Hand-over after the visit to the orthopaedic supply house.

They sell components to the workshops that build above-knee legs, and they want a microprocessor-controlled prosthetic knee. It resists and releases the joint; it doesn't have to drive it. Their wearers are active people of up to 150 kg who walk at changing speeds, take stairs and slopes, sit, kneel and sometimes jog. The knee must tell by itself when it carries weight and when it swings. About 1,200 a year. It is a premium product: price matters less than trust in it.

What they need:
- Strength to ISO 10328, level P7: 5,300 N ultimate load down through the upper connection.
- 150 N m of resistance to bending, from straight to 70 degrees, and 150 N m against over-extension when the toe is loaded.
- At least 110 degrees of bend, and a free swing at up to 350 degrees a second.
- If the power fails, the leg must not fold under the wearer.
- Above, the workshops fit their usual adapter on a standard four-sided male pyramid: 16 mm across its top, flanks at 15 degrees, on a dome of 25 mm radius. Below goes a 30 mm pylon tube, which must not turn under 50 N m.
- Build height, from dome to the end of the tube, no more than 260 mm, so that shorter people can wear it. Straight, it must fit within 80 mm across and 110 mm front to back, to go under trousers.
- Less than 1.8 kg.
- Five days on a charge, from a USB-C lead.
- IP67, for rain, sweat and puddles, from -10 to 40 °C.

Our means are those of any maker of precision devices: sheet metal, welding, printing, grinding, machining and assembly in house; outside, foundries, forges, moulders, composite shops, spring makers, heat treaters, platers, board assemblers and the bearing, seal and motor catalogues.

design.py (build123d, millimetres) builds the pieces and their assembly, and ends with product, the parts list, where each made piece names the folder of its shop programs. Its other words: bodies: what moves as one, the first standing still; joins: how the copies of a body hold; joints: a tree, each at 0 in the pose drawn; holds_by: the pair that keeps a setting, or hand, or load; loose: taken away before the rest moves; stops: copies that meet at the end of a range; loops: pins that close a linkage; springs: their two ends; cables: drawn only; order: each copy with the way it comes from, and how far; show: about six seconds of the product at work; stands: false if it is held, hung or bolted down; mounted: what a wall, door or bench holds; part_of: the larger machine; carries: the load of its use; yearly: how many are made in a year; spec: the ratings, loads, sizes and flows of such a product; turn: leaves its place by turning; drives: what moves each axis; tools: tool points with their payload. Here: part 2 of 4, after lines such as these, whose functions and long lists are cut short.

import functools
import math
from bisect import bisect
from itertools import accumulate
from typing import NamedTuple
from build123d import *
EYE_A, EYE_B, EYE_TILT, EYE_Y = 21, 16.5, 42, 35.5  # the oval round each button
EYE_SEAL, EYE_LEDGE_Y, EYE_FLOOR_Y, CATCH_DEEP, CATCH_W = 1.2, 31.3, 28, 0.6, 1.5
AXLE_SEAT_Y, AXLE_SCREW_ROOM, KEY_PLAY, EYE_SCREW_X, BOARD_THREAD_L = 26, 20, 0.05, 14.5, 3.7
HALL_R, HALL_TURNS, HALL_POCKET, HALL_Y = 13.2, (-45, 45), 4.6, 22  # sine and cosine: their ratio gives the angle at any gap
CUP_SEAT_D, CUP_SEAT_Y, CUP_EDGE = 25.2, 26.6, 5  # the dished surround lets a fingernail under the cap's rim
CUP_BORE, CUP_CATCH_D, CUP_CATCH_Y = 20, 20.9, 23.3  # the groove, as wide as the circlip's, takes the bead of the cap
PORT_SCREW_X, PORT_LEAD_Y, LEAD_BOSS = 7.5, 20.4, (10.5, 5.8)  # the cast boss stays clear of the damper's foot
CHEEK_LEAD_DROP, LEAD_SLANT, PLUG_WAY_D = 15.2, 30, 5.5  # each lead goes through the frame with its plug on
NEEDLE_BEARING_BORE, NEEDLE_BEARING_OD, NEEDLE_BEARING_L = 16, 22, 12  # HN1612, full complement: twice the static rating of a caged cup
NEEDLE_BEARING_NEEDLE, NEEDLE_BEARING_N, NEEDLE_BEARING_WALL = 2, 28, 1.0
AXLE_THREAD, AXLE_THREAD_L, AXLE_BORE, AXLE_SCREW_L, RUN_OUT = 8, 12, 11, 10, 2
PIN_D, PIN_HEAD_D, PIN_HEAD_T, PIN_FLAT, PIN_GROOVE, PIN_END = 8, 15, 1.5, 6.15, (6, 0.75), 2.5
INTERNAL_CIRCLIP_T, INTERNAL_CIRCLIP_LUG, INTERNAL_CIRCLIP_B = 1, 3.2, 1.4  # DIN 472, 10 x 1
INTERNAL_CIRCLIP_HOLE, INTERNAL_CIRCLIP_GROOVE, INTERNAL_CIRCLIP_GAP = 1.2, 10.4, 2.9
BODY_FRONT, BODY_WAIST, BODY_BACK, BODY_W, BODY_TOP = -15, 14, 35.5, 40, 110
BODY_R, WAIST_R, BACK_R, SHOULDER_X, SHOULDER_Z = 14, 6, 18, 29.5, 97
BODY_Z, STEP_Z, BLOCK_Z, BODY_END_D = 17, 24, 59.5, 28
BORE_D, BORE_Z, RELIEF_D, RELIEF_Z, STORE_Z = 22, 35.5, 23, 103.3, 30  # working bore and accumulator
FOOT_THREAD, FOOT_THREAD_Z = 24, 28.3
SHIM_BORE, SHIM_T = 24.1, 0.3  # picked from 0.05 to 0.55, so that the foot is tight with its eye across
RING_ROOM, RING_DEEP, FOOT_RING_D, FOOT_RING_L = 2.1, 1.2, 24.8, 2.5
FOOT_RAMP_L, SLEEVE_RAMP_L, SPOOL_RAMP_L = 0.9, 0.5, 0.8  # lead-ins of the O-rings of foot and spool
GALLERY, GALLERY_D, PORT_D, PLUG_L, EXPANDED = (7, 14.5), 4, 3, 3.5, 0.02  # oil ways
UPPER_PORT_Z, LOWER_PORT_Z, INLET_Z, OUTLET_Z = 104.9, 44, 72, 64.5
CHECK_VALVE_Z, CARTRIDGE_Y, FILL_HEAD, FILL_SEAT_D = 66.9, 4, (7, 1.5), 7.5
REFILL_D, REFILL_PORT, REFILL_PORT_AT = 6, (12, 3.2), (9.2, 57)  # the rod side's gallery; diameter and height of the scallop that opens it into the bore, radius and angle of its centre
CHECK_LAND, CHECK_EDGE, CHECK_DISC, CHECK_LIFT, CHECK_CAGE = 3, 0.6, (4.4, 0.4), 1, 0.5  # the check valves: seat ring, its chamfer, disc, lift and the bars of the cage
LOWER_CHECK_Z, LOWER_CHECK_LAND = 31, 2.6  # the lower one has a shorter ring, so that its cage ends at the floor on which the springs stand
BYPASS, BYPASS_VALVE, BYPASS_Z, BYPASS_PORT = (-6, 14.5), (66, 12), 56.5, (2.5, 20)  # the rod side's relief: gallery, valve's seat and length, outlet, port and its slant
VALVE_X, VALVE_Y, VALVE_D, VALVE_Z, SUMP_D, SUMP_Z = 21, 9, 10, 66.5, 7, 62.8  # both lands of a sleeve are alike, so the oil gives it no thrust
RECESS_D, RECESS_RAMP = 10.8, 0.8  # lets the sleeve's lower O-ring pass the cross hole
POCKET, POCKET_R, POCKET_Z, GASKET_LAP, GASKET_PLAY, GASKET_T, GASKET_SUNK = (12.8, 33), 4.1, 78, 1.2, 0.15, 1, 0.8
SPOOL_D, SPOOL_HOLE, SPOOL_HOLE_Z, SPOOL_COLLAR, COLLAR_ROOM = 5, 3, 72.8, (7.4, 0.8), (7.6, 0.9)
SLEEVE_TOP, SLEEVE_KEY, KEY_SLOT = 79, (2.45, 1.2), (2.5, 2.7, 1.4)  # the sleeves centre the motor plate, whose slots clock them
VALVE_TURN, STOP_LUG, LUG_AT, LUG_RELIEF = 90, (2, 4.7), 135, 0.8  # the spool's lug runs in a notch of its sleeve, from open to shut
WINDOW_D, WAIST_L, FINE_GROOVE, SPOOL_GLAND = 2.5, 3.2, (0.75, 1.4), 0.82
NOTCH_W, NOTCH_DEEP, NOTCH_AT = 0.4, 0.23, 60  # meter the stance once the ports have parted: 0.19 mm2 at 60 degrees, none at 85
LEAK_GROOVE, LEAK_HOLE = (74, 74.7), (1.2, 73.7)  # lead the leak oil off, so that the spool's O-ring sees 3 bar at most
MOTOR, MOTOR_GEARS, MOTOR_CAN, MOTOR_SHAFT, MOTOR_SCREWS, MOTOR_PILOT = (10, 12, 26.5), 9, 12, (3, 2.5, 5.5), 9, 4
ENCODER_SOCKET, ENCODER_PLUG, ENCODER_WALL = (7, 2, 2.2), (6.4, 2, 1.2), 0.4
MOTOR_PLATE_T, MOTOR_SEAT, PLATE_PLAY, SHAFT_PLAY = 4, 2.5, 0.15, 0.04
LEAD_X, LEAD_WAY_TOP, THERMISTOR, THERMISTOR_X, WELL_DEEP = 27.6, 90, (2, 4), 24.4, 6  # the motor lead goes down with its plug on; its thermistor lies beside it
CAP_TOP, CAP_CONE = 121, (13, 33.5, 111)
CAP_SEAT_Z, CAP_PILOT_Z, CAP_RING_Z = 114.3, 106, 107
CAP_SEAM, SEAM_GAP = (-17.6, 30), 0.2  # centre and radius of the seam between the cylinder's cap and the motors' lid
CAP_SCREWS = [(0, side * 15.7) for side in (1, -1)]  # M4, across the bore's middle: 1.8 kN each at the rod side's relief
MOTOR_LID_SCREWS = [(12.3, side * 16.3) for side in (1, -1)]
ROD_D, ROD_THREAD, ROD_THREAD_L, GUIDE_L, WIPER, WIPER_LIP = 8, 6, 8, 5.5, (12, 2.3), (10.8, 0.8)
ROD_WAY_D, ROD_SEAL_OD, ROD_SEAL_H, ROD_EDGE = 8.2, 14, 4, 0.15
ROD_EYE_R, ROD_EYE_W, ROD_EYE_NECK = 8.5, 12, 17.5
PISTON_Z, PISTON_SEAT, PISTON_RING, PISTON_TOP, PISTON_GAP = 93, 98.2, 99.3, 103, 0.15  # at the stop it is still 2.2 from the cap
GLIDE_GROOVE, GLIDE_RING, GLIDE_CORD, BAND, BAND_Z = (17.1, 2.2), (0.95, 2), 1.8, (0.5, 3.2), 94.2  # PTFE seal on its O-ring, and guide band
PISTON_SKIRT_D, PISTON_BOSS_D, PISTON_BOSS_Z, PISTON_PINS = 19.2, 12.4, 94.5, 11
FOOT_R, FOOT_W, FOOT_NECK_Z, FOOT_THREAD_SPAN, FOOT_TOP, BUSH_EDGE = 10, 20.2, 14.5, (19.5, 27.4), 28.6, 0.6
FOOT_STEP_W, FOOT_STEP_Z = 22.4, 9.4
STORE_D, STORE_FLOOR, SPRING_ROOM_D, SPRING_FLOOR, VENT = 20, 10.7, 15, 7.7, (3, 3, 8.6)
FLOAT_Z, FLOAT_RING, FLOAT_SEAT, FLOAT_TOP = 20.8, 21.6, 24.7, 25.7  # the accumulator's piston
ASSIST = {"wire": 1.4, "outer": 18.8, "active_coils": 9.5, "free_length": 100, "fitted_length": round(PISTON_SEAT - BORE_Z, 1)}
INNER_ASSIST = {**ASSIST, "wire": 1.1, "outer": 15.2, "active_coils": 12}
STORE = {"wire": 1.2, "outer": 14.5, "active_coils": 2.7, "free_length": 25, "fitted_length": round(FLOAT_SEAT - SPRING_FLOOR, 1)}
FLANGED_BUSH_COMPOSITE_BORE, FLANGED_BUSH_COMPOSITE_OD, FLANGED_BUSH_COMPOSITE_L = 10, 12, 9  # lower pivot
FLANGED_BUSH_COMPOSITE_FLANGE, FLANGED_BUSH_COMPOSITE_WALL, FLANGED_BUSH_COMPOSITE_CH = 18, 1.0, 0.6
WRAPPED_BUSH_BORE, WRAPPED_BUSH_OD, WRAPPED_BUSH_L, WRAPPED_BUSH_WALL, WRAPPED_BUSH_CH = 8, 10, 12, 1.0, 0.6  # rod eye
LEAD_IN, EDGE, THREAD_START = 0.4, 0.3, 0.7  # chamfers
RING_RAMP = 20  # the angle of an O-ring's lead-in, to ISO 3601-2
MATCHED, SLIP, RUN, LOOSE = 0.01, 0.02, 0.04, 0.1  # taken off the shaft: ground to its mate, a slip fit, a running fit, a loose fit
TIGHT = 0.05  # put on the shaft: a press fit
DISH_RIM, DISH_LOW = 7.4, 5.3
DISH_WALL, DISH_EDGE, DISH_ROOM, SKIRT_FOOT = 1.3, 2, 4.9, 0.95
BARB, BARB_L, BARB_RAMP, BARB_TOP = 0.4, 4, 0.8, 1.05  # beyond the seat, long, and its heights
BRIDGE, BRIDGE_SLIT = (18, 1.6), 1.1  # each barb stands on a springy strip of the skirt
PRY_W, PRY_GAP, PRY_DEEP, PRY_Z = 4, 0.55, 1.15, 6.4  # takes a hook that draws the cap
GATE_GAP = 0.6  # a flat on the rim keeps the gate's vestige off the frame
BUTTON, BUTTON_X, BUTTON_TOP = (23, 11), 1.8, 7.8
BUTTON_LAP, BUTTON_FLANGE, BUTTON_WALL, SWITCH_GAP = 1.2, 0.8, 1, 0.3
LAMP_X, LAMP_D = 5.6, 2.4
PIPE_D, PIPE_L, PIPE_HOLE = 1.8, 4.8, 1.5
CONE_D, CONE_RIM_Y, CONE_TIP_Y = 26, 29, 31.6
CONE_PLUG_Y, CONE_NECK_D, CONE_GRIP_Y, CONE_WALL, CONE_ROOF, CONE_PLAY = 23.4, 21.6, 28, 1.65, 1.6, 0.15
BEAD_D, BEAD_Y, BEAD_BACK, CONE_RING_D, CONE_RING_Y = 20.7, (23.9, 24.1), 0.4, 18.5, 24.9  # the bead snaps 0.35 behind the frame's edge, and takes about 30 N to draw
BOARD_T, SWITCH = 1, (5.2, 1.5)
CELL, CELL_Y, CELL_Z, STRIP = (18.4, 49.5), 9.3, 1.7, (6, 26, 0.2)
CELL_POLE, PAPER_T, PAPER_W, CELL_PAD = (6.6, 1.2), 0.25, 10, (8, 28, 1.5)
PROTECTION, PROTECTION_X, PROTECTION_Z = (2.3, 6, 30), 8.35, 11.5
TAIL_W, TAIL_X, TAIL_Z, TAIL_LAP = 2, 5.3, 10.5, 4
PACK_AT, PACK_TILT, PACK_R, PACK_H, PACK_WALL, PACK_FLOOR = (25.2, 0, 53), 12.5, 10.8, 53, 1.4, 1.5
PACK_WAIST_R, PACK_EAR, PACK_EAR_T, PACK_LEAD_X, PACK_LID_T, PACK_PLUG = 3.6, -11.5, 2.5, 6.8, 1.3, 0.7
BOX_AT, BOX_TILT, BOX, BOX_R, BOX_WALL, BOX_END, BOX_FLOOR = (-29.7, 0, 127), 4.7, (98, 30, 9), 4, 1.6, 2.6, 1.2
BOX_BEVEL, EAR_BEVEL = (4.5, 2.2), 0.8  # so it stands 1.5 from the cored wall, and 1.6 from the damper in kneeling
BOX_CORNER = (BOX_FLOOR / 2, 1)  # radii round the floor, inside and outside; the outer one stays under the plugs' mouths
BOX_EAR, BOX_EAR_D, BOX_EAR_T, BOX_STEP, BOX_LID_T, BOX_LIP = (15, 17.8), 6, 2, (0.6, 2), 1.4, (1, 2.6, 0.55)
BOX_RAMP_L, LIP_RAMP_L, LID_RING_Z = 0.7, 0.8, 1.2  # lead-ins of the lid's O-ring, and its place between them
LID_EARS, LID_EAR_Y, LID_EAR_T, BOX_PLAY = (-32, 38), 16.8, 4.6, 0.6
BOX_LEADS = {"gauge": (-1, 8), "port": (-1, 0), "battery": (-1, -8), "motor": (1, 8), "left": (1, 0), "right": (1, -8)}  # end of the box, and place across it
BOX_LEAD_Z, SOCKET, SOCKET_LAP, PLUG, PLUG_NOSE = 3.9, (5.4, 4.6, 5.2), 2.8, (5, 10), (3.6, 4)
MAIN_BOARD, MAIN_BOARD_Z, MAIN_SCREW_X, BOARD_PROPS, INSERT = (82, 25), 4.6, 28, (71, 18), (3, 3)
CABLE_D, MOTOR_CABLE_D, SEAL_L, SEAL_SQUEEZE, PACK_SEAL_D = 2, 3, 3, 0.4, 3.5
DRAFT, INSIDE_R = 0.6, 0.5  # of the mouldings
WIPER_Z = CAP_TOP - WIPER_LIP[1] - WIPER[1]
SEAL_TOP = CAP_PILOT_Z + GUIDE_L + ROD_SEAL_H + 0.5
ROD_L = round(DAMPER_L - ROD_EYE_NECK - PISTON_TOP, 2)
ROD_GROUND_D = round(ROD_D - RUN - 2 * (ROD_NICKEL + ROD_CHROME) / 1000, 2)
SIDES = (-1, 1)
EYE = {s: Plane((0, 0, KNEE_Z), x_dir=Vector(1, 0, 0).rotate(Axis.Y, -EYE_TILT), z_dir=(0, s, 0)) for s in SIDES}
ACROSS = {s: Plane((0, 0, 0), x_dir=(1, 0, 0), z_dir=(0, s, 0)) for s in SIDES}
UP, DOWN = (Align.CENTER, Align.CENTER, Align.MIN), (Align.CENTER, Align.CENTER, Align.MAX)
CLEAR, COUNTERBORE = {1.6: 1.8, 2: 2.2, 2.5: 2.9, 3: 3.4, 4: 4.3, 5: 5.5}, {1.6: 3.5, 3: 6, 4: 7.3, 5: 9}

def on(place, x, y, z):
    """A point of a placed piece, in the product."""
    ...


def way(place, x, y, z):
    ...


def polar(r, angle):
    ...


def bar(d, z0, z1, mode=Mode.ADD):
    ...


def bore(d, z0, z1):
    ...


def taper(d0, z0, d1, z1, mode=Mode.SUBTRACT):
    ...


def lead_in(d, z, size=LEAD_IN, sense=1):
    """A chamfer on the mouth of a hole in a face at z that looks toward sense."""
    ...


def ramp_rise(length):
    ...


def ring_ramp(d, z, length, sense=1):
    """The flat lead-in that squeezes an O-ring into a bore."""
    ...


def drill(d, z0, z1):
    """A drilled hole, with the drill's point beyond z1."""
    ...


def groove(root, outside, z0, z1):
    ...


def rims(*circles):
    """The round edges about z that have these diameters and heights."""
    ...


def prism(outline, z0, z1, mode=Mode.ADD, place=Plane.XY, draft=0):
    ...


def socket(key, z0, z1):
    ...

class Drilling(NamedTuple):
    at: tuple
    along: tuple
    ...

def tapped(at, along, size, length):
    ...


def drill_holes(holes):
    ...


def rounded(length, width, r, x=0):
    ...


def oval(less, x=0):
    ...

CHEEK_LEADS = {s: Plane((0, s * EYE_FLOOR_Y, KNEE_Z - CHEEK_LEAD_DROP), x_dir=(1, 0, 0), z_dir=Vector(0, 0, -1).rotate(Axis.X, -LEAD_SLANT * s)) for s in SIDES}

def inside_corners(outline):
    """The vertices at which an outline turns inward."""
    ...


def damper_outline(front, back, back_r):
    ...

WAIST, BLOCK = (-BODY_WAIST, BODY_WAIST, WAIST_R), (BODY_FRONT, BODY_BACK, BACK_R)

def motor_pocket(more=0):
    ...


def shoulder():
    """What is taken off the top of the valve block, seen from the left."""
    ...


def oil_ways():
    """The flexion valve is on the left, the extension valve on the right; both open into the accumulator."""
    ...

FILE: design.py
def bypass_port():
    """Drilled from inside the bore, down past the opposite rim."""
    d, slant = BYPASS_PORT
    out = Vector(*BYPASS).normalized()
    aim = out * math.cos(math.radians(slant)) - Vector(0, 0, math.sin(math.radians(slant)))
    mouth = out * RELIEF_D / 2 + Vector(0, 0, UPPER_PORT_Z)
    return Drilling(tuple(mouth - aim), tuple(aim), d, round(Vector(*BYPASS).length - RELIEF_D / 2 + 1, 1))


BYPASS_OUTLET = Drilling((*BYPASS, BYPASS_VALVE[0]), (0, 0, -1), PORT_D, BYPASS_VALVE[0] - BYPASS_Z)
LEAD_WAY = Drilling((LEAD_X, 0, BLOCK_Z), (0, 0, 1), PLUG_WAY_D, LEAD_WAY_TOP - BLOCK_Z)

WELL = Drilling((THERMISTOR_X, 0, POCKET_Z), (0, 0, -1), THERMISTOR[0], WELL_DEEP)


def housing_holes():
    """The oil ways with the seats of their plugs, the lead's way, the thermistor's well, and the threads."""
    fill = (VALVE_X, FILL_HEAD[1] - BODY_W / 2, OUTLET_Z)
    return [*(Drilling(on(w.mouth, 0, 0, -1.5), way(w.mouth, 0, 0, 1), w.d, w.depth + 1.5) for w in oil_ways()),
            *(Drilling(on(w.mouth, 0, 0, -1.5), way(w.mouth, 0, 0, 1), GALLERY_D, PLUG_L + 1.5) for w in oil_ways() if w.d < GALLERY_D),
            Drilling(fill, (0, 1, 0), PORT_D, BODY_W / 2 + VALVE_Y - FILL_HEAD[1]), tapped(fill, (0, 1, 0), 5, 5.3), BYPASS_OUTLET, bypass_port(), WELL, LEAD_WAY,
            tapped((VALVE_X, 0, POCKET_Z), (0, 0, -1), 3, 6.8), *(tapped((x, y, BODY_TOP), (0, 0, -1), 3, 6.5) for x, y in MOTOR_LID_SCREWS),
            *(tapped((x, y, BODY_TOP), (0, 0, -1), 4, 8.8) for x, y in CAP_SCREWS),
            tapped((0, -CARTRIDGE_Y, STORE_Z), (0, 0, 1), 6, BORE_Z - STORE_Z + 2), Drilling((0, CARTRIDGE_Y, STORE_Z), (0, 0, 1), GALLERY_D, BORE_Z - STORE_Z)]


def make_damper_housing():
    with BuildPart() as housing:
        bar(BODY_END_D, BODY_Z, STEP_Z)
        prism(damper_outline(*WAIST), STEP_Z, BLOCK_Z)
        prism(damper_outline(*BLOCK), BLOCK_Z, BODY_TOP)
        prism(shoulder(), -BODY_W, BODY_W, Mode.SUBTRACT, Plane.XZ)
        bore(BORE_D, BORE_Z, BODY_TOP)
        bore(RELIEF_D, RELIEF_Z, BODY_TOP)
        lead_in(RELIEF_D, BODY_TOP)
        taper(BORE_D, RELIEF_Z - (RELIEF_D - BORE_D) / 2 * math.sqrt(3), RELIEF_D, RELIEF_Z)  # leads the piston's seal in
        bore(FOOT_THREAD - 1, BODY_Z, STORE_Z)
        bore(FOOT_THREAD, BODY_Z, FOOT_THREAD_Z)
        bore(FOOT_RING_D, BODY_Z, BODY_Z + FOOT_RING_L)
        ring_ramp(FOOT_RING_D, BODY_Z, FOOT_RAMP_L, sense=-1)
        prism(motor_pocket(), POCKET_Z, BODY_TOP, Mode.SUBTRACT)
        prism(motor_pocket(GASKET_LAP), BODY_TOP - GASKET_SUNK, BODY_TOP, Mode.SUBTRACT)
        with Locations(*[(VALVE_X, s * VALVE_Y) for s in SIDES]):
            bore(VALVE_D, VALVE_Z, POCKET_Z)
            bore(RECESS_D, INLET_Z - WAIST_L / 2, INLET_Z + WAIST_L / 2)
            for s in SIDES:
                taper(RECESS_D, INLET_Z + s * WAIST_L / 2, VALVE_D, INLET_Z + s * (WAIST_L / 2 + RECESS_RAMP))
            bore(SUMP_D, SUMP_Z, VALVE_Z)
            lead_in(VALVE_D, POCKET_Z)
        with Locations(Plane((VALVE_X, -BODY_W / 2, OUTLET_Z), z_dir=(0, 1, 0))):
            bore(FILL_SEAT_D, 0, FILL_HEAD[1])
        with Locations(GALLERY):  # the upper check valve stands on its floor
            bore(REFILL_D, CHECK_VALVE_Z, BODY_TOP)
            lead_in(REFILL_D, BODY_TOP, EDGE)
        with Locations((0, CARTRIDGE_Y)):  # the working pressure holds the lower check valve on its shoulder
            bore(REFILL_D, LOWER_CHECK_Z, BORE_Z)
        with Locations(polar(*REFILL_PORT_AT)):  # over the way of the piston's seal, and under the cap's O-ring
            bore(REFILL_PORT[0], RELIEF_Z, RELIEF_Z + REFILL_PORT[1])
        drill_holes(housing_holes())
    return housing.part


@functools.cache
def cap_outline(lid=False):
    """The top face of the housing: before the seam, or for the lid behind it."""
    with BuildSketch() as outline:
        add(damper_outline(*BLOCK))
        Rectangle(2 * SHOULDER_X, 2 * BODY_W, mode=Mode.INTERSECT)
        fillet(vertices().group_by(Axis.X)[-1], 3)
        with Locations((CAP_SEAM[0], 0)):
            Circle(CAP_SEAM[1] + lid * SEAM_GAP, mode=Mode.SUBTRACT if lid else Mode.INTERSECT)
        fillet(vertices().filter_by(lambda v: abs(math.hypot(v.X - CAP_SEAM[0], v.Y) - CAP_SEAM[1] - lid * SEAM_GAP) < LOOSE and abs(v.Y) > 1), 0.8)
    return outline.sketch


def cap_blank(lid=False):
    top_r, foot_r, foot_z = CAP_CONE
    bar(2 * foot_r, BODY_TOP, foot_z)
    taper(2 * foot_r, foot_z, 2 * top_r, CAP_TOP, Mode.ADD)
    prism(cap_outline(lid), BODY_TOP - 1, CAP_TOP + 1, Mode.INTERSECT)


def screw_seats(spots, size):
    with Locations(*spots):
        bore(CLEAR[size], BODY_TOP, CAP_SEAT_Z)
        bore(COUNTERBORE[size], CAP_SEAT_Z, CAP_TOP)


def make_damper_cap():
    with BuildPart() as cap:
        cap_blank()
        bar(RELIEF_D - RUN, CAP_PILOT_Z, BODY_TOP)
        groove(RELIEF_D - 2 * RING_DEEP, RELIEF_D, CAP_RING_Z, CAP_RING_Z + RING_ROOM)  # a closed gland: it doesn't open if the screws stretch
        bore(ROD_SEAL_OD, CAP_PILOT_Z, SEAL_TOP)
        bore(ROD_WAY_D, CAP_PILOT_Z, CAP_TOP)
        bore(WIPER[0], WIPER_Z, WIPER_Z + WIPER[1])
        bore(WIPER_LIP[0], WIPER_Z, CAP_TOP)  # the lip keeps the wiper in
        chamfer(rims((RELIEF_D - RUN, CAP_PILOT_Z), (ROD_SEAL_OD, CAP_PILOT_Z)), LEAD_IN)
        screw_seats(CAP_SCREWS, 4)
    return cap.part


def make_motor_lid():
    """Comes off while the oil stays shut in."""
    with BuildPart() as lid:
        cap_blank(lid=True)
        screw_seats(MOTOR_LID_SCREWS, 3)
    return lid.part


def make_rod_guide():
    with BuildPart() as guide:
        bar(ROD_SEAL_OD + TIGHT, 0, GUIDE_L)
        bore(ROD_D, 0, GUIDE_L)
        chamfer(rims((ROD_SEAL_OD + TIGHT, GUIDE_L), (ROD_D, 0), (ROD_D, GUIDE_L)), LEAD_IN)
    return guide.part


def make_piston_rod():
    with BuildPart() as rod:
        bar(ROD_THREAD, -ROD_THREAD_L, ROD_L + ROD_THREAD_L)
        for z in (-RUN_OUT, ROD_L):
            groove(ROD_THREAD - 2 * THREAD_START, ROD_D, z, z + RUN_OUT)
        bar(ROD_GROUND_D, 0, ROD_L)
        chamfer(rims((ROD_THREAD, -ROD_THREAD_L), (ROD_THREAD, ROD_L + ROD_THREAD_L)), THREAD_START)
        chamfer(rims((ROD_GROUND_D, ROD_L)), ROD_EDGE)  # small, for the shoulder bears the whole thrust; a sleeve leads it through the seals
    return rod.part


@functools.cache
def rod_eye_outline():
    with BuildSketch() as outline:
        Circle(ROD_EYE_R)
        Rectangle(ROD_EYE_W, ROD_EYE_NECK, align=(Align.CENTER, Align.MAX))
        fillet(inside_corners(outline.sketch_local), 6)
    return outline.sketch


ROD_EYE_THREAD = tapped((0, 0, -ROD_EYE_NECK), (0, 0, 1), ROD_THREAD, ROD_THREAD_L + 1.5)


def make_rod_eye():
    with BuildPart() as eye:
        prism(rod_eye_outline(), -ROD_EYE_W / 2, ROD_EYE_W / 2, place=Plane.XZ)
        for s in SIDES:
            with Locations(ACROSS[s]):
                bore(WRAPPED_BUSH_OD, 0, ROD_EYE_W / 2)
                lead_in(WRAPPED_BUSH_OD, ROD_EYE_W / 2)
        with Locations((0, 0, -ROD_EYE_NECK)):  # flat at its end, for the bush bears there
            bore(ROD_EYE_THREAD.d, 0, ROD_EYE_THREAD.depth)
            bore(ROD_THREAD, 0, ROD_EYE_THREAD.tap_depth)
    return eye.part


PISTON_HOLES = [Drilling((s * PISTON_PINS / 2, 0, PISTON_TOP), (0, 0, -1), 2, 2.5) for s in SIDES]  # for a pin spanner


def make_piston():
    d = BORE_D - 2 * PISTON_GAP
    with BuildPart() as piston:
        bar(d, PISTON_Z, PISTON_TOP)
        groove(GLIDE_GROOVE[0], BORE_D, PISTON_RING, PISTON_RING + GLIDE_GROOVE[1])
        groove(BORE_D - 2 * BAND[0], BORE_D, BAND_Z, BAND_Z + BAND[1])
        bore(PISTON_SKIRT_D, PISTON_Z, PISTON_SEAT)
        bar(PISTON_BOSS_D, PISTON_BOSS_Z, PISTON_SEAT)  # hangs inside the springs
        bore(ROD_THREAD, PISTON_Z, PISTON_TOP)
        chamfer(rims((d, PISTON_Z), (d, PISTON_TOP)), EDGE)
        drill_holes(PISTON_HOLES)
    return piston.part


def make_accumulator_piston():
    d = STORE_D - 2 * RUN
    with BuildPart() as piston:
        bar(d, FLOAT_Z, FLOAT_TOP)
        groove(STORE_D - 2 * RING_DEEP, STORE_D, FLOAT_RING, FLOAT_RING + RING_ROOM)
        bore(SPRING_ROOM_D, FLOAT_Z, FLOAT_SEAT)
        chamfer(rims((d, FLOAT_Z), (d, FLOAT_TOP)), EDGE)
    return piston.part


@functools.cache
def foot_outline():
    """The foot's eye under its flange, seen from the left."""
    corner = (BODY_END_D / 2 + 0.3, FOOT_NECK_Z)
    x, z = polar(FOOT_R, math.degrees(math.atan2(corner[1], corner[0]) - math.acos(FOOT_R / math.hypot(*corner))))
    with BuildSketch() as outline:
        Circle(FOOT_R)
        Polygon((x, z), corner, (-corner[0], corner[1]), (-x, z), align=None)
    return outline.sketch


FOOT_VENT = Drilling((-BODY_END_D / 2, 0, VENT[2]), (1, 0, 0), VENT[0], BODY_END_D / 2 - SPRING_ROOM_D / 2 + 1)


def make_damper_foot():
    with BuildPart() as foot:
        bar(BODY_END_D, -FOOT_R - 1, FOOT_NECK_Z)
        prism(foot_outline(), -FOOT_STEP_W / 2, FOOT_STEP_W / 2, Mode.INTERSECT, Plane.XZ)
        with Locations(*[(0, s * (FOOT_W / 2 + 1), FOOT_STEP_Z) for s in SIDES]):  # seats of the bushes' flanges
            Box(BODY_END_D, 2, FOOT_STEP_Z + FOOT_R + 1, align=DOWN, mode=Mode.SUBTRACT)
        bar(BODY_END_D, FOOT_NECK_Z, BODY_Z - SHIM_T)
        bar(FOOT_RING_D - 2 * RING_DEEP, BODY_Z - SHIM_T, FOOT_TOP)
        bar(FOOT_THREAD, *FOOT_THREAD_SPAN)
        bore(STORE_D, STORE_FLOOR, FOOT_TOP)
        bore(SPRING_ROOM_D, SPRING_FLOOR, FOOT_TOP)
        chamfer(rims((FOOT_THREAD, FOOT_THREAD_SPAN[1])), THREAD_START)
        lead_in(STORE_D, FOOT_TOP)
        for s in SIDES:
            with Locations(ACROSS[s]):
                bore(FLANGED_BUSH_COMPOSITE_OD, 0, FOOT_W / 2)
                lead_in(FLANGED_BUSH_COMPOSITE_OD, FOOT_W / 2, BUSH_EDGE)
        drill_holes([FOOT_VENT])
    return foot.part


SLEEVE_ROOT, SLEEVE_RINGS = VALVE_D - 2 * FINE_GROOVE[0], (VALVE_Z + 1, INLET_Z + WAIST_L / 2 + 1)
SPOOL_TOP, KEY_TOP = SLEEVE_TOP - 0.05, SLEEVE_TOP + SLEEVE_KEY[1]
COLLAR_FLOOR = SLEEVE_TOP - COLLAR_ROOM[1]
SPOOL_RING = COLLAR_FLOOR - SLEEVE_RAMP_L - FINE_GROOVE[1]


def window(d):
    """The two opposed ports of sleeve and spool, which cancel the oil's side load."""
    return Drilling((0, -d / 2, INLET_Z), (0, 1, 0), WINDOW_D, d + 1)


def leak_hole(d):
    return Drilling((0, -d / 2, LEAK_HOLE[1]), (0, 1, 0), LEAK_HOLE[0], d + 1)


@functools.cache
def stop_notch():
    """The room that the spool's lug sweeps from open to shut."""
    with BuildSketch() as outline:
        Polygon((0, 0), *[polar(VALVE_D, LUG_AT + k * VALVE_TURN / 2) for k in range(3)], align=None)
        with Locations(Rot(0, 0, LUG_AT), Rot(0, 0, LUG_AT + VALVE_TURN)):
            Rectangle(VALVE_D, STOP_LUG[0] + SLIP, align=(Align.MIN, Align.CENTER))
    return outline.sketch


def make_valve_sleeve():
    d = VALVE_D - SLIP
    with BuildPart() as sleeve:
        bar(d, SLEEVE_TOP, KEY_TOP)
        with Locations((VALVE_D / 2, 0, SLEEVE_TOP)):  # the key
            Box(VALVE_D, SLEEVE_KEY[0], SLEEVE_KEY[1], align=UP, mode=Mode.INTERSECT)
        bar(d, VALVE_Z, SLEEVE_TOP)
        groove(SLEEVE_ROOT, d + 1, INLET_Z - WAIST_L / 2, INLET_Z + WAIST_L / 2)
        for z in SLEEVE_RINGS:
            groove(SLEEVE_ROOT, d + 1, z, z + FINE_GROOVE[1])
        bore(SPOOL_D, VALVE_Z, KEY_TOP)
        bore(SPOOL_D + 2 * SPOOL_GLAND, SPOOL_RING, KEY_TOP)
        bore(COLLAR_ROOM[0], COLLAR_FLOOR, KEY_TOP)
        ring_ramp(SPOOL_D + 2 * SPOOL_GLAND, COLLAR_FLOOR, SLEEVE_RAMP_L)
        prism(stop_notch(), COLLAR_FLOOR, KEY_TOP, Mode.SUBTRACT)
        chamfer(rims((d, VALVE_Z)), EDGE)
        drill_holes([window(d)])
    return sleeve.part


@functools.cache
def shaft_section(play=0):
    d, over_flat, _ = MOTOR_SHAFT
    with BuildSketch() as outline:
        Circle(d / 2 + play)
        with Locations((0, over_flat - d / 2 + play)):
            Rectangle(2 * d, d, align=(Align.CENTER, Align.MIN), mode=Mode.SUBTRACT)
    return outline.sketch


SPOOL_SOCKET_Z = POCKET_Z + MOTOR_PLATE_T - MOTOR_SHAFT[2] - 0.3
SOCKET_PILOT = Drilling((0, (MOTOR_SHAFT[1] - MOTOR_SHAFT[0]) / 2, SPOOL_TOP), (0, 0, -1), MOTOR_SHAFT[1], round(SPOOL_TOP - SPOOL_SOCKET_Z + 0.5, 1))


@functools.cache
def spool_collar():
    """The collar with its stop lug, whose flanks are cut free at the root."""
    wide, reach = STOP_LUG
    with BuildSketch() as outline:
        Circle(reach)
        Rectangle(2 * reach, wide, align=(Align.MIN, Align.CENTER), mode=Mode.INTERSECT)
        Circle(SPOOL_COLLAR[0] / 2)
        with Locations(*[(SPOOL_COLLAR[0] / 2 - LOOSE, s * (wide / 2 + LUG_RELIEF)) for s in SIDES]):
            Circle(LUG_RELIEF, mode=Mode.SUBTRACT)
    return outline.sketch.rotate(Axis.Z, LUG_AT)


SPOOL_ROOT = SPOOL_D - MATCHED - 2 * ramp_rise(SPOOL_RAMP_L)


def make_valve_spool():
    d = SPOOL_D - MATCHED
    with BuildPart() as spool:
        bar(SPOOL_ROOT, *LEAK_GROOVE)
        for start, end in ((VALVE_Z, LEAK_GROOVE[0]), (LEAK_GROOVE[1], SPOOL_TOP)):  # both lands pass the O-ring, each led in by a ramp
            taper(SPOOL_ROOT, start, d, start + SPOOL_RAMP_L, Mode.ADD)
            bar(d, start + SPOOL_RAMP_L, end)
        prism(spool_collar(), SPOOL_TOP - SPOOL_COLLAR[1], SPOOL_TOP)  # keeps the oil's thrust off the motor
        drill(SPOOL_HOLE, VALVE_Z, SPOOL_HOLE_Z)
        prism(shaft_section(SHAFT_PLAY), SPOOL_SOCKET_Z, SPOOL_TOP, Mode.SUBTRACT)
        with Locations((0, 0, INLET_Z)), PolarLocations(d / 2 - NOTCH_DEEP, 2, NOTCH_AT):
            Box(1, d, NOTCH_W, align=(Align.MIN, Align.CENTER, Align.CENTER), mode=Mode.SUBTRACT)
        drill_holes([SOCKET_PILOT, leak_hole(d), window(d)])
    return spool.part


MOTOR_HOLES = [(VALVE_X, s * VALVE_Y + end * MOTOR_SCREWS / 2) for s in SIDES for end in SIDES]


PLATE_RECESS = SLEEVE_TOP - POCKET_Z


@functools.cache
def key_slot():
    wide, start, _ = KEY_SLOT
    return rounded(POCKET[0] / 2, wide, 0.8, start + POCKET[0] / 4)


def make_motor_plate():
    with BuildPart() as plate:
        prism(motor_pocket(-PLATE_PLAY), 0, MOTOR_PLATE_T)
        with Locations(*[(VALVE_X, s * VALVE_Y) for s in SIDES]):
            bore(MOTOR_PILOT, 0, MOTOR_PLATE_T)  # reamed in line with the sleeve's seat
            bore(VALVE_D, 0, PLATE_RECESS)
        for s in SIDES:
            prism(Pos(VALVE_X, s * VALVE_Y) * key_slot(), 0, PLATE_RECESS + KEY_SLOT[2], Mode.SUBTRACT)
        with Locations(*MOTOR_HOLES):
            bore(CLEAR[1.6], 0, MOTOR_PLATE_T)
            bore(COUNTERBORE[1.6], 0, MOTOR_SEAT)
        with Locations((VALVE_X, 0)):
            bore(CLEAR[3], 0, MOTOR_PLATE_T)
    return plate.part


def make_motor_gasket():
    with BuildPart() as gasket:
        prism(motor_pocket(GASKET_LAP - GASKET_PLAY), 0, GASKET_T)
    return gasket.part


def make_spring(spring):
    with BuildPart() as coil:
        bar(spring["outer"], 0, spring["fitted_length"])
        bore(spring["outer"] - 2 * spring["wire"], 0, spring["fitted_length"])
    return coil.part


def make_extension_spring():
    return make_spring(ASSIST)


def make_inner_extension_spring():
    return make_spring(INNER_ASSIST)


def make_accumulator_spring():
    return make_spring(STORE)


# Caps and buttons

@functools.cache
def button_outline(more=0):
    with BuildSketch() as outline:
        with Locations((BUTTON_X, 0)):
            SlotOverall(BUTTON[0] + 2 * more, BUTTON[1] + 2 * more)
    return outline.sketch


def dish(rim, z_rim, z_low):
    """The hollow of a cap: from its rim down to the land round the button."""
    with BuildSketch(Plane.XY.offset(z_low)) as low:
        with Locations((BUTTON_X, 0)):
            Ellipse(BUTTON[0] / 2 + 2.2, BUTTON[1] / 2 + 3)
    return [low.sketch, Pos(0, 0, z_low + 0.35 * (z_rim - z_low)) * oval(rim + 2.8, BUTTON_X / 2), Pos(0, 0, z_rim) * oval(rim)]


def skirt_room():
    with BuildPart(mode=Mode.PRIVATE) as room:
        loft([oval(EYE_SEAL + LOOSE + SKIRT_FOOT), Pos(0, 0, DISH_ROOM) * oval(EYE_SEAL + DISH_WALL)])
    return room.part


def make_knee_cap():
    under = DISH_LOW - DISH_WALL
    with BuildPart() as cap:
        loft([oval(EYE_SEAL + LOOSE), Pos(0, 0, DISH_RIM - DISH_EDGE) * oval(EYE_SEAL + LOOSE / 2)])
        with BuildPart():  # a barb on each long side, sloped both ways
            loft([Pos(0, 0, z) * oval(EYE_SEAL - out) for z, out in ((0, -2 * LOOSE), (BARB_RAMP, BARB), (BARB_TOP, BARB), (BRIDGE[1], -2 * LOOSE))], ruled=True)
            Box(BARB_L, 2 * EYE_B, BRIDGE[1], align=UP, mode=Mode.INTERSECT)
        prism(oval(0.15), DISH_RIM - DISH_EDGE, DISH_RIM)
        fillet(cap.edges().group_by(Axis.Z)[-1], 0.5)
        loft(dish(1, DISH_RIM, DISH_LOW), mode=Mode.SUBTRACT)
        with BuildPart(mode=Mode.SUBTRACT):
            add(skirt_room())
            loft(dish(EYE_SEAL + DISH_WALL + 0.2, DISH_ROOM, under), mode=Mode.SUBTRACT)
        with Locations((0, 0, BRIDGE[1])):
            Box(BRIDGE[0], 2 * EYE_B, BRIDGE_SLIT, align=UP, mode=Mode.SUBTRACT)
        for deep, top in ((PRY_GAP, DISH_RIM), (PRY_DEEP, PRY_Z)):
            with Locations((0, -EYE_B, DISH_RIM - DISH_EDGE)):
                Box(PRY_W, 2 * deep, top - DISH_RIM + DISH_EDGE, align=UP, mode=Mode.SUBTRACT)
        with Locations((EYE_A, 0, DISH_RIM - DISH_EDGE)):
            Box(2 * GATE_GAP, 2 * EYE_B, DISH_EDGE, align=UP, mode=Mode.SUBTRACT)
        prism(button_outline(), 0, DISH_RIM, Mode.SUBTRACT)
    return cap.part


def make_button():
    under = DISH_LOW - DISH_WALL
    with BuildPart() as button:
        prism(button_outline(-LOOSE), under, BUTTON_TOP)
        fillet(button.edges().group_by(Axis.Z)[-1], 1)
        prism(button_outline(BUTTON_LAP), under - BUTTON_FLANGE, under)
        prism(button_outline(-BUTTON_WALL), under - BUTTON_FLANGE, BUTTON_TOP - BUTTON_WALL, Mode.SUBTRACT)
        bar(3.2, BOARD_T + SWITCH[1] + SWITCH_GAP, BUTTON_TOP - 0.5)  # presses the switch
        with Locations((LAMP_X, 0)):
            bore(PIPE_HOLE, 0, BUTTON_TOP)  # grips the light pipe
    return button.part


def make_pivot_cap():
    plug, neck, rim = CUP_BORE / 2 - CONE_PLAY, CONE_NECK_D / 2, CONE_D / 2
    inner, under = plug - CONE_WALL, CONE_TIP_Y - CONE_ROOF
    corner = (inner - 0.1, under - (CONE_TIP_Y - CONE_RIM_Y) * inner / rim)
    with BuildPart() as cap:
        with BuildSketch(Plane.XZ):
            Polygon((plug, CONE_PLUG_Y), *[(BEAD_D / 2, y) for y in BEAD_Y], (plug, BEAD_Y[1] + BEAD_BACK), (plug, CUP_SEAT_Y), (neck - 0.03, CUP_SEAT_Y), (neck, CONE_GRIP_Y),
                    (rim, CONE_GRIP_Y), (rim, CONE_RIM_Y), (0, CONE_TIP_Y), (0, under), corner, (inner, CONE_PLUG_Y), align=None)
            fillet(vertices().sort_by_distance(corner)[0], INSIDE_R)
        revolve(axis=Axis.Z)
        groove(CONE_RING_D, CUP_BORE, CONE_RING_Y, CONE_RING_Y + FINE_GROOVE[1])
    return cap.part


# Boards

def eye_board(s):
    with BuildPart() as board:
        prism(oval(EYE_SEAL + DISH_WALL + 0.3), 0, BOARD_T)
        with Locations(*[(end * EYE_SCREW_X, 0) for end in SIDES]):
            bore(CLEAR[2], 0, BOARD_T)
        with Locations(tuple(EYE[s].to_local_coords(CHEEK_LEADS[s].origin))[:2]):
            bore(9, 0, BOARD_T)
    return board.part


def make_angle_board():
    return eye_board(-1)


def make_button_board():
    return eye_board(1)


def make_port_board():
    with BuildPart() as board:
        bar(CUP_BORE - 0.3, 0, BOARD_T)
        with Locations(*[(end * PORT_SCREW_X, 0) for end in SIDES]):
            bore(CLEAR[2], 0, BOARD_T)
    return board.part


def make_main_board():
    with BuildPart() as board:
        prism(rounded(*MAIN_BOARD, 1.5), 0, BOARD_T)
        with Locations(*[(end * MAIN_SCREW_X, 0) for end in SIDES]):
            bore(CLEAR[2], 0, BOARD_T)
    return board.part


# Controller box and battery case

@functools.cache
def box_ears(y, *places):
    with BuildSketch() as outline:
        with Locations(*[(x, 0) for x in places]):
            SlotCenterToCenter(2 * y, BOX_EAR_D, rotation=90)
    return outline.sketch


@functools.cache
def box_room(more=0):
    return rounded(BOX[0] - 2 * BOX_END + 2 * more, BOX[1] - 2 * BOX_WALL + 2 * more, BOX_R - BOX_WALL + more)


LID_SCREWS = [(x, s * LID_EAR_Y) for x in LID_EARS for s in SIDES]
SOCKET_SEATS = {name: Plane((end * MAIN_BOARD[0] / 2, y, BOX_LEAD_Z), x_dir=(0, end, 0), z_dir=(end, 0, 0)) for name, (end, y) in BOX_LEADS.items()}  # on the board's ends
WALL_AT = (BOX[0] - MAIN_BOARD[0]) / 2  # the box's outside, from there

def bevel_edges(inside=0):
    """Takes the long edges off the floor, or off the room inside it, and rounds all corners of that floor."""
    (wide, high), half = BOX_BEVEL, BOX[1] / 2
    lift = inside * math.hypot(1, high / wide)
    with BuildSketch(Plane.YZ) as wedge:
        Polygon((half - 2 * wide, lift - high), (half + wide, lift - high), (half + wide, lift + 2 * high), align=None)
        mirror(about=Plane.YZ)
    extrude(wedge.sketch, amount=BOX[0], both=True, mode=Mode.SUBTRACT)
    fillet(faces().sort_by(Axis.Z)[0].edges().filter_by(Axis.X), BOX_R - inside)
    floor = faces().filter_by(lambda f: f.normal_at().Z < -0.5)
    fillet([e for e in floor.edges() if sum(e in f.edges() for f in floor) == 1], BOX_CORNER[not inside])


def make_controller_box():
    length, width, depth = BOX
    with BuildPart() as box:
        prism(rounded(length, width, BOX_R), depth, 0, draft=DRAFT)
        bevel_edges()
        prism(box_ears(BOX_EAR[1], BOX_EAR[0]), depth, depth - BOX_EAR_T, draft=DRAFT)
        with BuildPart() as ears:
            prism(box_ears(LID_EAR_Y, *LID_EARS), depth, depth - LID_EAR_T, draft=DRAFT)
            chamfer(ears.edges().group_by(Axis.Z)[0], EAR_BEVEL)
        with BuildPart(mode=Mode.SUBTRACT):
            prism(box_room(), depth - BOX_STEP[1], BOX_FLOOR, draft=DRAFT)
            bevel_edges(BOX_FLOOR)
        prism(box_room(BOX_STEP[0]), depth - BOX_STEP[1], depth, Mode.SUBTRACT)  # seat of the lid's O-ring
        prism(box_room(BOX_STEP[0] + ramp_rise(BOX_RAMP_L)), depth, depth - BOX_STEP[1] / 2, Mode.SUBTRACT, draft=RING_RAMP)
        with Locations(*[(end * MAIN_SCREW_X, 0) for end in SIDES]):
            taper(2 * INSERT[0] + 0.1, BOX_FLOOR, 2 * INSERT[0], MAIN_BOARD_Z, Mode.ADD)
            taper(INSERT[0] - 0.08, MAIN_BOARD_Z - INSERT[1] - 0.6, INSERT[0], MAIN_BOARD_Z)
        with Locations(*LID_SCREWS):
            taper(INSERT[0] - 0.08, depth - INSERT[1] - 0.6, INSERT[0], depth)
        with GridLocations(*BOARD_PROPS, 2, 2):  # props beside the sockets
            taper(2.1, BOX_FLOOR, 2, MAIN_BOARD_Z, Mode.ADD)
        with Locations(*[(BOX_EAR[0], s * BOX_EAR[1]) for s in SIDES]):
            bore(CLEAR[2.5], depth - BOX_EAR_T, depth)
        with Locations(*SOCKET_SEATS.values()):
            bore(PLUG[0] + LOOSE, WALL_AT - BOX_END - 1, WALL_AT)
            lead_in(PLUG[0] + LOOSE, WALL_AT, EDGE)
    return box.part


def make_controller_lid():
    with BuildPart() as lid:
        prism(rounded(BOX[0], BOX[1], BOX_R), 0, BOX_LID_T)
        prism(box_ears(BOX_EAR[1], BOX_EAR[0]), 0, BOX_LID_T)
        prism(box_ears(LID_EAR_Y, *LID_EARS), 0, BOX_LID_T)
        prism(box_room(-BOX_LIP[2]), LIP_RAMP_L - BOX_LIP[1], 0)
        prism(box_room(-BOX_LIP[2]), LIP_RAMP_L - BOX_LIP[1], -BOX_LIP[1], draft=RING_RAMP)
        with BuildPart(mode=Mode.SUBTRACT) as room:
            prism(box_room(-BOX_LIP[2] - BOX_LIP[0]), -BOX_LIP[1], 0)
            fillet(room.edges().group_by(Axis.Z)[-1], INSIDE_R)
        with Locations(*[(BOX_EAR[0], s * BOX_EAR[1]) for s in SIDES]):
            bore(CLEAR[2.5], 0, BOX_LID_T)
        with Locations(*LID_SCREWS):
            bore(CLEAR[2] + 2 * LOOSE, 0, BOX_LID_T)
    return lid.part


@functools.cache
def pack_outline(more=0):
    """Round the two cells, with a waist in front for the screw."""
    with BuildSketch() as outline:
        with Locations(*[(0, s * CELL_Y) for s in SIDES]):
            Circle(PACK_R + more)
        Rectangle(PACK_R + more, 2 * CELL_Y, align=(Align.MIN, Align.CENTER))
        fillet(inside_corners(outline.sketch_local), PACK_WAIST_R - more)
    return outline.sketch


PACK_FLARE = round(PACK_H * math.tan(math.radians(DRAFT)), 1)


def make_battery_case():
    with BuildPart() as case:
        prism(pack_outline(PACK_FLARE), PACK_H, 0, draft=DRAFT)
        prism(rounded(12, 7, 3.4, PACK_EAR + 2.5), 0, PACK_EAR_T)
        with BuildPart(mode=Mode.SUBTRACT) as room:
            prism(pack_outline(PACK_FLARE - PACK_WALL), PACK_H, PACK_FLOOR, draft=DRAFT)
            fillet(room.edges().group_by(Axis.Z)[0], INSIDE_R)
        with Locations((PACK_EAR, 0)):
            bore(CLEAR[3], 0, PACK_EAR_T)
        with Locations((PACK_LEAD_X, 0)):
            bore(PACK_SEAL_D, 0, PACK_FLOOR)
    return case.part


def make_battery_lid():
    with BuildPart() as lid:
        prism(pack_outline(PACK_FLARE), 0, PACK_LID_T)
        prism(pack_outline(PACK_FLARE - PACK_WALL - 0.08), -PACK_PLUG, 0)  # locates it for welding, and presses the pad on the cells
    return lid.part


# Bought parts

def ring(inside, outside, length):
    with BuildPart() as part:
        bar(outside, 0, length)
        bore(inside, 0, length)
    return part.part


def cap_screw(d, length):
    """ISO 4762."""
    head, key = {2.5: (4.5, 2), 3: (5.5, 2.5), 4: (7, 3), 5: (8.5, 4)}[d]
    with BuildPart() as screw:
        bar(d, -length, 0)
        bar(head, 0, d)
        chamfer(rims((d, -length), (head, d)), 0.1 * d)
        socket(key, 0.45 * d, d)
    return screw.part


def pan_screw(d, length):
    head, high = {1.6: (3.2, 1.3), 2: (4, 1.6)}[d]
    with BuildPart() as screw:
        bar(d, -length, 0)
        bar(head, 0, high)
        fillet(rims((head, high)), 0.5 * high)
        with Locations((0, 0, high)):
            for turn in (0, 90):
                Box(0.5 * head, 0.1 * head, high, rotation=(0, 0, turn), mode=Mode.SUBTRACT)
    return screw.part


def o_ring(inside, cord):
    with BuildPart() as seal:
        Torus((inside + cord) / 2, cord / 2)
    return seal.part


def laid_ring(outline, cord):
    """An O-ring as it lies round an outline that is not a circle."""
    path = outline.wire()
    with BuildPart() as seal:
        with BuildSketch(Plane(path @ 0, x_dir=(0, 0, 1), z_dir=path % 0)):
            RegularPolygon(cord / 2, 8)
        sweep(path=path, binormal=Pos(0, 0, 1) * path)
    return seal.part


def make_needle_bearing_cup():
    with BuildPart() as cup:
        Cylinder(NEEDLE_BEARING_OD / 2, NEEDLE_BEARING_L)
        fillet(cup.edges().filter_by(GeomType.CIRCLE), 0.8 * NEEDLE_BEARING_WALL)  # drawn and rolled over
        Cylinder(NEEDLE_BEARING_OD / 2 - NEEDLE_BEARING_WALL, NEEDLE_BEARING_L - 2 * NEEDLE_BEARING_WALL, mode=Mode.SUBTRACT)
        Cylinder(NEEDLE_BEARING_BORE / 2 + 0.2 * NEEDLE_BEARING_NEEDLE, NEEDLE_BEARING_L, mode=Mode.SUBTRACT)  # the lips keep the needles in
    return Pos(0, 0, NEEDLE_BEARING_L / 2) * cup.part


def make_needle_bearing_needles():
    middle, room = (NEEDLE_BEARING_BORE + NEEDLE_BEARING_NEEDLE) / 2, NEEDLE_BEARING_L - 2 * NEEDLE_BEARING_WALL
    with BuildPart() as needles:
        Cylinder(middle + 0.25 * NEEDLE_BEARING_NEEDLE, room - 0.2)
        Cylinder(middle - 0.2 * NEEDLE_BEARING_NEEDLE, room, mode=Mode.SUBTRACT)
        with PolarLocations(middle, NEEDLE_BEARING_N):
            Cylinder(NEEDLE_BEARING_NEEDLE / 2 - 0.01, room - 0.4 * NEEDLE_BEARING_NEEDLE - 0.6)
    return Pos(0, 0, NEEDLE_BEARING_L / 2) * needles.part


LIP_SECTION = [(0.07, 0), (1, 0), (1, 0.4), (1.05, 0.8), (0.95, 1), (0.7, 1), (0.5, 0.55), (0.3, 1), (0.1, 1), (-0.12, 0.8), (0.05, 0.4)]


def lip_seal(inside, outside, length):
    """A U-cup or wiper with its lips toward +z, drawn free."""
    r, w = inside / 2, (outside - inside) / 2
    with BuildPart() as seal:
        with BuildSketch(Plane.XZ):
            Polygon(*[(r + a * w, b * length) for a, b in LIP_SECTION], align=None)
        revolve(axis=Axis.Z)
    return seal.part


def make_flanged_bush_composite_bush():
    lead = FLANGED_BUSH_COMPOSITE_CH * math.tan(math.radians(20))
    with BuildPart() as bush:
        with Locations((0, 0, FLANGED_BUSH_COMPOSITE_WALL - FLANGED_BUSH_COMPOSITE_L)):
            Cylinder(FLANGED_BUSH_COMPOSITE_OD / 2, FLANGED_BUSH_COMPOSITE_L, align=(Align.CENTER, Align.CENTER, Align.MIN))
        chamfer(bush.edges().filter_by(GeomType.CIRCLE).sort_by(Axis.Z)[0], FLANGED_BUSH_COMPOSITE_CH, lead, reference=bush.faces().filter_by(GeomType.CYLINDER)[0])
        Cylinder(FLANGED_BUSH_COMPOSITE_FLANGE / 2, FLANGED_BUSH_COMPOSITE_WALL, align=(Align.CENTER, Align.CENTER, Align.MIN))
        Cylinder(FLANGED_BUSH_COMPOSITE_BORE / 2, 3 * FLANGED_BUSH_COMPOSITE_L, mode=Mode.SUBTRACT)
        fillet(bush.edges().filter_by(GeomType.CIRCLE).group_by(Axis.Z)[-1].sort_by(SortBy.RADIUS)[0], 0.9 * FLANGED_BUSH_COMPOSITE_WALL)  # the bend
        with Locations((0, -FLANGED_BUSH_COMPOSITE_FLANGE / 2, 0)):
            Box(0.1 + 0.008 * FLANGED_BUSH_COMPOSITE_OD, FLANGED_BUSH_COMPOSITE_FLANGE, 3 * FLANGED_BUSH_COMPOSITE_L, mode=Mode.SUBTRACT)  # the joint
    return bush.part


def make_wrapped_bush_bush():
    lead = WRAPPED_BUSH_CH * math.tan(math.radians(20))
    with BuildPart() as bush:
        Cylinder(WRAPPED_BUSH_OD / 2, WRAPPED_BUSH_L, align=(Align.CENTER, Align.CENTER, Align.MIN))
        chamfer(bush.edges().filter_by(GeomType.CIRCLE), WRAPPED_BUSH_CH, lead, reference=bush.faces().filter_by(GeomType.CYLINDER)[0])
        Cylinder(WRAPPED_BUSH_BORE / 2, 3 * WRAPPED_BUSH_L, mode=Mode.SUBTRACT)
        chamfer(bush.edges().filter_by(GeomType.CIRCLE).filter_by(lambda e: abs(e.radius - WRAPPED_BUSH_BORE / 2) < 0.01), 0.2 * WRAPPED_BUSH_WALL)
        with Locations((0, -WRAPPED_BUSH_OD / 2, 0)):
            Box(0.1 + 0.008 * WRAPPED_BUSH_OD, WRAPPED_BUSH_OD, 3 * WRAPPED_BUSH_L, mode=Mode.SUBTRACT)  # the joint
    return bush.part


def make_insert():
    with BuildPart() as insert:
        bar(INSERT[0], -INSERT[1], 0)
        bore(2, -INSERT[1], 0)
    return insert.part


def make_e_clip():
    with BuildPart() as clip:
        bar(12, 0, 0.7)
        bore(PIN_GROOVE[0], 0, 0.7)
        with Locations((6, 0)):
            Box(12, 5.3, 0.7, align=UP, mode=Mode.SUBTRACT)
    return clip.part


def make_internal_circlip_ring():
    outer = INTERNAL_CIRCLIP_GROOVE / 2  # it presses on the groove's floor
    reach, across = outer - INTERNAL_CIRCLIP_LUG + INTERNAL_CIRCLIP_HOLE, INTERNAL_CIRCLIP_GAP / 2 + INTERNAL_CIRCLIP_HOLE
    turn = math.asin(across / reach)
    with BuildPart() as clip:
        with BuildSketch() as flat:
            Circle(outer + INTERNAL_CIRCLIP_B)
            with Locations((0, -0.2 * INTERNAL_CIRCLIP_B)):
                Circle(outer - 0.8 * INTERNAL_CIRCLIP_B, mode=Mode.SUBTRACT)  # off centre: the ring thins towards its lugs
            with Locations(Location((0, 0, 0), (0, 0, math.degrees(turn)))):
                with Locations((-INTERNAL_CIRCLIP_GAP / 4, -outer)):
                    Rectangle(2 * INTERNAL_CIRCLIP_HOLE + INTERNAL_CIRCLIP_GAP / 2, 2 * INTERNAL_CIRCLIP_LUG)
            mirror(about=Plane.YZ)
            Circle(outer, mode=Mode.INTERSECT)
            Rectangle(INTERNAL_CIRCLIP_GAP, 2 * outer, align=(Align.CENTER, Align.MAX), mode=Mode.SUBTRACT)
            fillet(flat.vertices(), 0.2 * INTERNAL_CIRCLIP_B)
            with Locations(*[(s * across, -reach * math.cos(turn)) for s in SIDES]):
                Circle(INTERNAL_CIRCLIP_HOLE / 2, mode=Mode.SUBTRACT)  # for the pliers
        extrude(amount=INTERNAL_CIRCLIP_T)
    return clip.part


def make_expander_plug(d=GALLERY_D):
    with BuildPart() as plug:
        bar(d + EXPANDED, 0, PLUG_L)
        bore(0.65 * d, 0, 0.8)
    return plug.part


def make_disc_valve(land=CHECK_LAND):
    """Drawn shut, and entered at z = 0. The disc lifts in an open cage, and the oil passes round it in the gallery."""
    d, (disc_d, disc_t) = REFILL_D + EXPANDED, CHECK_DISC
    roof = land + disc_t + CHECK_LIFT
    with BuildPart() as valve:
        bar(d, 0, land)
        chamfer(rims((d, 0)), CHECK_EDGE)  # clears what the reamer leaves at the gallery's floor
        bore(GALLERY_D, 0, land)
        bar(disc_d, land, land + disc_t)
        with Locations((0, 0, land)), PolarLocations((disc_d + CHECK_CAGE + LOOSE) / 2, 3):
            Box(CHECK_CAGE, CHECK_CAGE, roof - land, align=UP)
        with Locations((0, 0, roof)), PolarLocations(0, 3):
            Box((disc_d + LOOSE) / 2 + CHECK_CAGE, CHECK_CAGE, CHECK_CAGE, align=(Align.MIN, Align.CENTER, Align.MIN))
    return valve.part


def make_fill_valve():
    """Its ball keeps the dosed oil in while the gun comes off and the plug goes in."""
    with BuildPart() as valve:
        bar(FILL_HEAD[0], -FILL_HEAD[1], 0)
        bar(5, 0, 4)
        bar(PORT_D - LOOSE, 4, 6.5)
        bore(3, -FILL_HEAD[1], FILL_HEAD[1])
        with Locations((0, 0, -FILL_HEAD[1])):
            Box(FILL_HEAD[0], 1, 0.8, align=UP, mode=Mode.SUBTRACT)
    return valve.part


def make_fill_plug():
    with BuildPart() as plug:
        bar(3, -FILL_HEAD[1], FILL_HEAD[1])
        socket(1.5, -FILL_HEAD[1], 0.3)
    return plug.part


def cartridge(d, length, nose_d, nose):
    """A ball valve in a cartridge, entered at z = 0."""
    with BuildPart() as valve:
        bar(d, 0, length)
        bar(nose_d, length, length + nose)
        socket(d / 2, 0, 2)
    return valve.part


ENCODER_SEAT = Pos(0, (MOTOR[1] - ENCODER_SOCKET[1]) / 2, MOTOR_GEARS + MOTOR_CAN + 2 + ENCODER_SOCKET[2])  # the mouth of the socket on the encoder's board


def make_gear_motor():
    thick, wide, length = MOTOR
    with BuildPart() as motor:
        Box(thick, wide, 1.6, align=UP)
        with Locations((0, 0, MOTOR_GEARS)):
            Box(thick, wide, 1, align=DOWN)
        with Locations(*[(s * (thick / 2 - 1.1), s * (wide / 2 - 1.1)) for s in SIDES]):
            bar(2, 0, MOTOR_GEARS)
        with Locations((1.8, -1.8)):
            bar(5.8, 5, MOTOR_GEARS)
        bar(wide, MOTOR_GEARS, MOTOR_GEARS + MOTOR_CAN)
        bar(5, MOTOR_GEARS, length - 3)
        with Locations((0, 0, MOTOR_GEARS + MOTOR_CAN + 1)):  # the encoder's board and magnet
            Box(thick, wide, 1, align=UP)
        bar(7.6, length - 3, length)
        with Locations(ENCODER_SEAT):
            Box(*ENCODER_SOCKET, align=DOWN)
            Box(*[size - 2 * ENCODER_WALL for size in ENCODER_SOCKET], align=DOWN, mode=Mode.SUBTRACT)
        Box(thick, wide, 3 * length, mode=Mode.INTERSECT)
        bar(MOTOR_PILOT - SLIP, -0.8, 0)
        bore(MOTOR_SHAFT[0] + 0.06, -1, 2)
        with Locations(*[(0, end * MOTOR_SCREWS / 2) for end in SIDES]):
            bore(1.6, 0, 2)
    return motor.part


def make_encoder_plug():
    length, width, height = (size - 2 * ENCODER_WALL for size in ENCODER_SOCKET)
    with BuildPart() as plug:
        Box(*ENCODER_PLUG, align=UP)
        Box(length, width + SLIP, height - LOOSE, align=DOWN)  # tight across its width
    return plug.part


def make_motor_shaft():
    with BuildPart() as shaft:
        prism(shaft_section(), -MOTOR_SHAFT[2], -1)
        bar(MOTOR_SHAFT[0], -1, 4.5)
        bar(7, 1.7, 4.5)
    return shaft.part


def make_cell():
    with BuildPart() as cell:
        bar(CELL[0], 0, CELL[1] - CELL_POLE[1])
        chamfer(cell.edges().filter_by(GeomType.CIRCLE), 0.4)
        bar(CELL_POLE[0], 0, CELL[1])
    return cell.part


def make_tab():
    """Joins like poles of both cells; its tail runs along their waist to the protection module."""
    thick, pad_x = STRIP[2], PROTECTION_X - PROTECTION[0] / 2
    with BuildPart() as tab:
        Box(*STRIP, align=DOWN)
        with BuildSketch(Plane.XZ):
            Polygon((0, -thick), (TAIL_X + thick, -thick), (TAIL_X + thick, TAIL_Z), (pad_x, TAIL_Z), (pad_x, TAIL_Z + TAIL_LAP), (pad_x - thick, TAIL_Z + TAIL_LAP),
                    (pad_x - thick, TAIL_Z + thick), (TAIL_X, TAIL_Z + thick), (TAIL_X, 0), (0, 0), align=None)
        extrude(amount=TAIL_W / 2, both=True)
    return tab.part


def make_pole_insulator():
    """Covers the shoulders of both cans, which are negative, under the positive tab."""
    with BuildPart() as paper:
        with BuildSketch():
            with Locations(*[(0, s * CELL_Y) for s in SIDES]):
                Circle(CELL[0] / 2 - 0.4)
            Rectangle(2 * (TAIL_X - 0.1), 2 * CELL_Y)
            with Locations(*[(0, s * CELL_Y) for s in SIDES]):
                Circle(CELL_POLE[0] / 2 + 1, mode=Mode.SUBTRACT)
        extrude(amount=PAPER_T)
    return paper.part


def make_waist_insulator():
    """Lines the waist between the cans, under both tails and the protection module."""
    with BuildPart() as paper:
        with BuildSketch():
            with Locations(*[(0, s * CELL_Y) for s in SIDES]):
                Circle(CELL[0] / 2 + PAPER_T)
            Rectangle(2 * (TAIL_X - 0.1), 2 * CELL_Y)
            with Locations(*[(0, s * CELL_Y) for s in SIDES]):
                Circle(CELL[0] / 2, mode=Mode.SUBTRACT)
            with Locations((TAIL_X - 0.1 - PAPER_T, 0)):
                Rectangle(CELL[0], PAPER_W, align=(Align.MIN, Align.CENTER), mode=Mode.INTERSECT)
        extrude(amount=CELL[1] - CELL_POLE[1])
    return paper.part


def block(length, width, height):
    with BuildPart() as part:
        Box(length, width, height, align=UP)
    return part.part


def puck(d, height):
    with BuildPart() as part:
        bar(d, 0, height)
    return part.part


def make_hall_sensor():
    high = EYE_FLOOR_Y - HALL_Y
    with BuildPart() as sensor:
        Box(1.5, 4, 3.15, align=UP)  # upright, square to the ring's radius
        with GridLocations(0, 1.3, 1, 3):
            Box(0.4, 0.4, high - 0.1, align=UP)
    return sensor.part


def make_light_pipe():
    with BuildPart() as pipe:
        bar(PIPE_D, -PIPE_L, 0)
        taper(LAMP_D, 0, LAMP_D / 2, 0.3, Mode.ADD)
    return pipe.part


def make_usb_socket():
    """USB Type-C receptacle: mouth 8.4 x 2.6."""
    with BuildPart() as usb:
        prism(rounded(3.2, 9, 1.55), 0, 7.5)
        prism(rounded(2.6, 8.4, 1.25), 1.3, 7.5, Mode.SUBTRACT)
        Box(0.7, 6.7, 5.8, align=UP)
    return usb.part


def make_lead_socket():
    """Straddles the board's edge at z = 0, and is soldered to both its faces; the mouth is toward +z."""
    wide, high, length = SOCKET
    with BuildPart() as shell:
        prism(rounded(wide, high, 1), -SOCKET_LAP, length)
        with Locations((0, MAIN_BOARD_Z + BOARD_T / 2 - BOX_LEAD_Z)):
            Box(wide, BOARD_T, SOCKET_LAP, align=DOWN, mode=Mode.SUBTRACT)
        bore(PLUG_NOSE[0], length - PLUG_NOSE[1], length)
        lead_in(PLUG_NOSE[0], length, EDGE / 2)
    return shell.part


PLUG_RING_D, PLUG_RING_Z = PLUG[0] - 2 * FINE_GROOVE[0], 0.8


def make_lead_plug():
    """Moulded on its lead, which leaves toward +z; its O-ring seals in the box's wall."""
    with BuildPart() as plug:
        bar(PLUG_NOSE[0], LOOSE - PLUG_NOSE[1], 0)
        bar(PLUG[0], 0, PLUG[1] - 2)
        taper(PLUG[0], PLUG[1] - 2, PLUG[0] - 1, PLUG[1], Mode.ADD)
        groove(PLUG_RING_D, PLUG[0] + 1, PLUG_RING_Z, PLUG_RING_Z + FINE_GROOVE[1])
    return plug.part


def make_guide_band():
    with BuildPart() as band:
        bar(BORE_D - SLIP, 0, BAND[1] - LOOSE)
        bore(BORE_D - 2 * BAND[0], 0, BAND[1])
        with Locations((-BORE_D / 2, 0)):  # the joint
            Box(4 * BAND[0], 1, BAND[1], align=UP, mode=Mode.SUBTRACT)
    return band.part


def lead_seal(cable_d, hole_d):
    """Drawn free."""
    return ring(cable_d, hole_d + SEAL_SQUEEZE, SEAL_L)


# Where the groups stand

EYE_AT = {s: EYE[s].location * Pos(0, 0, EYE_FLOOR_Y) for s in SIDES}
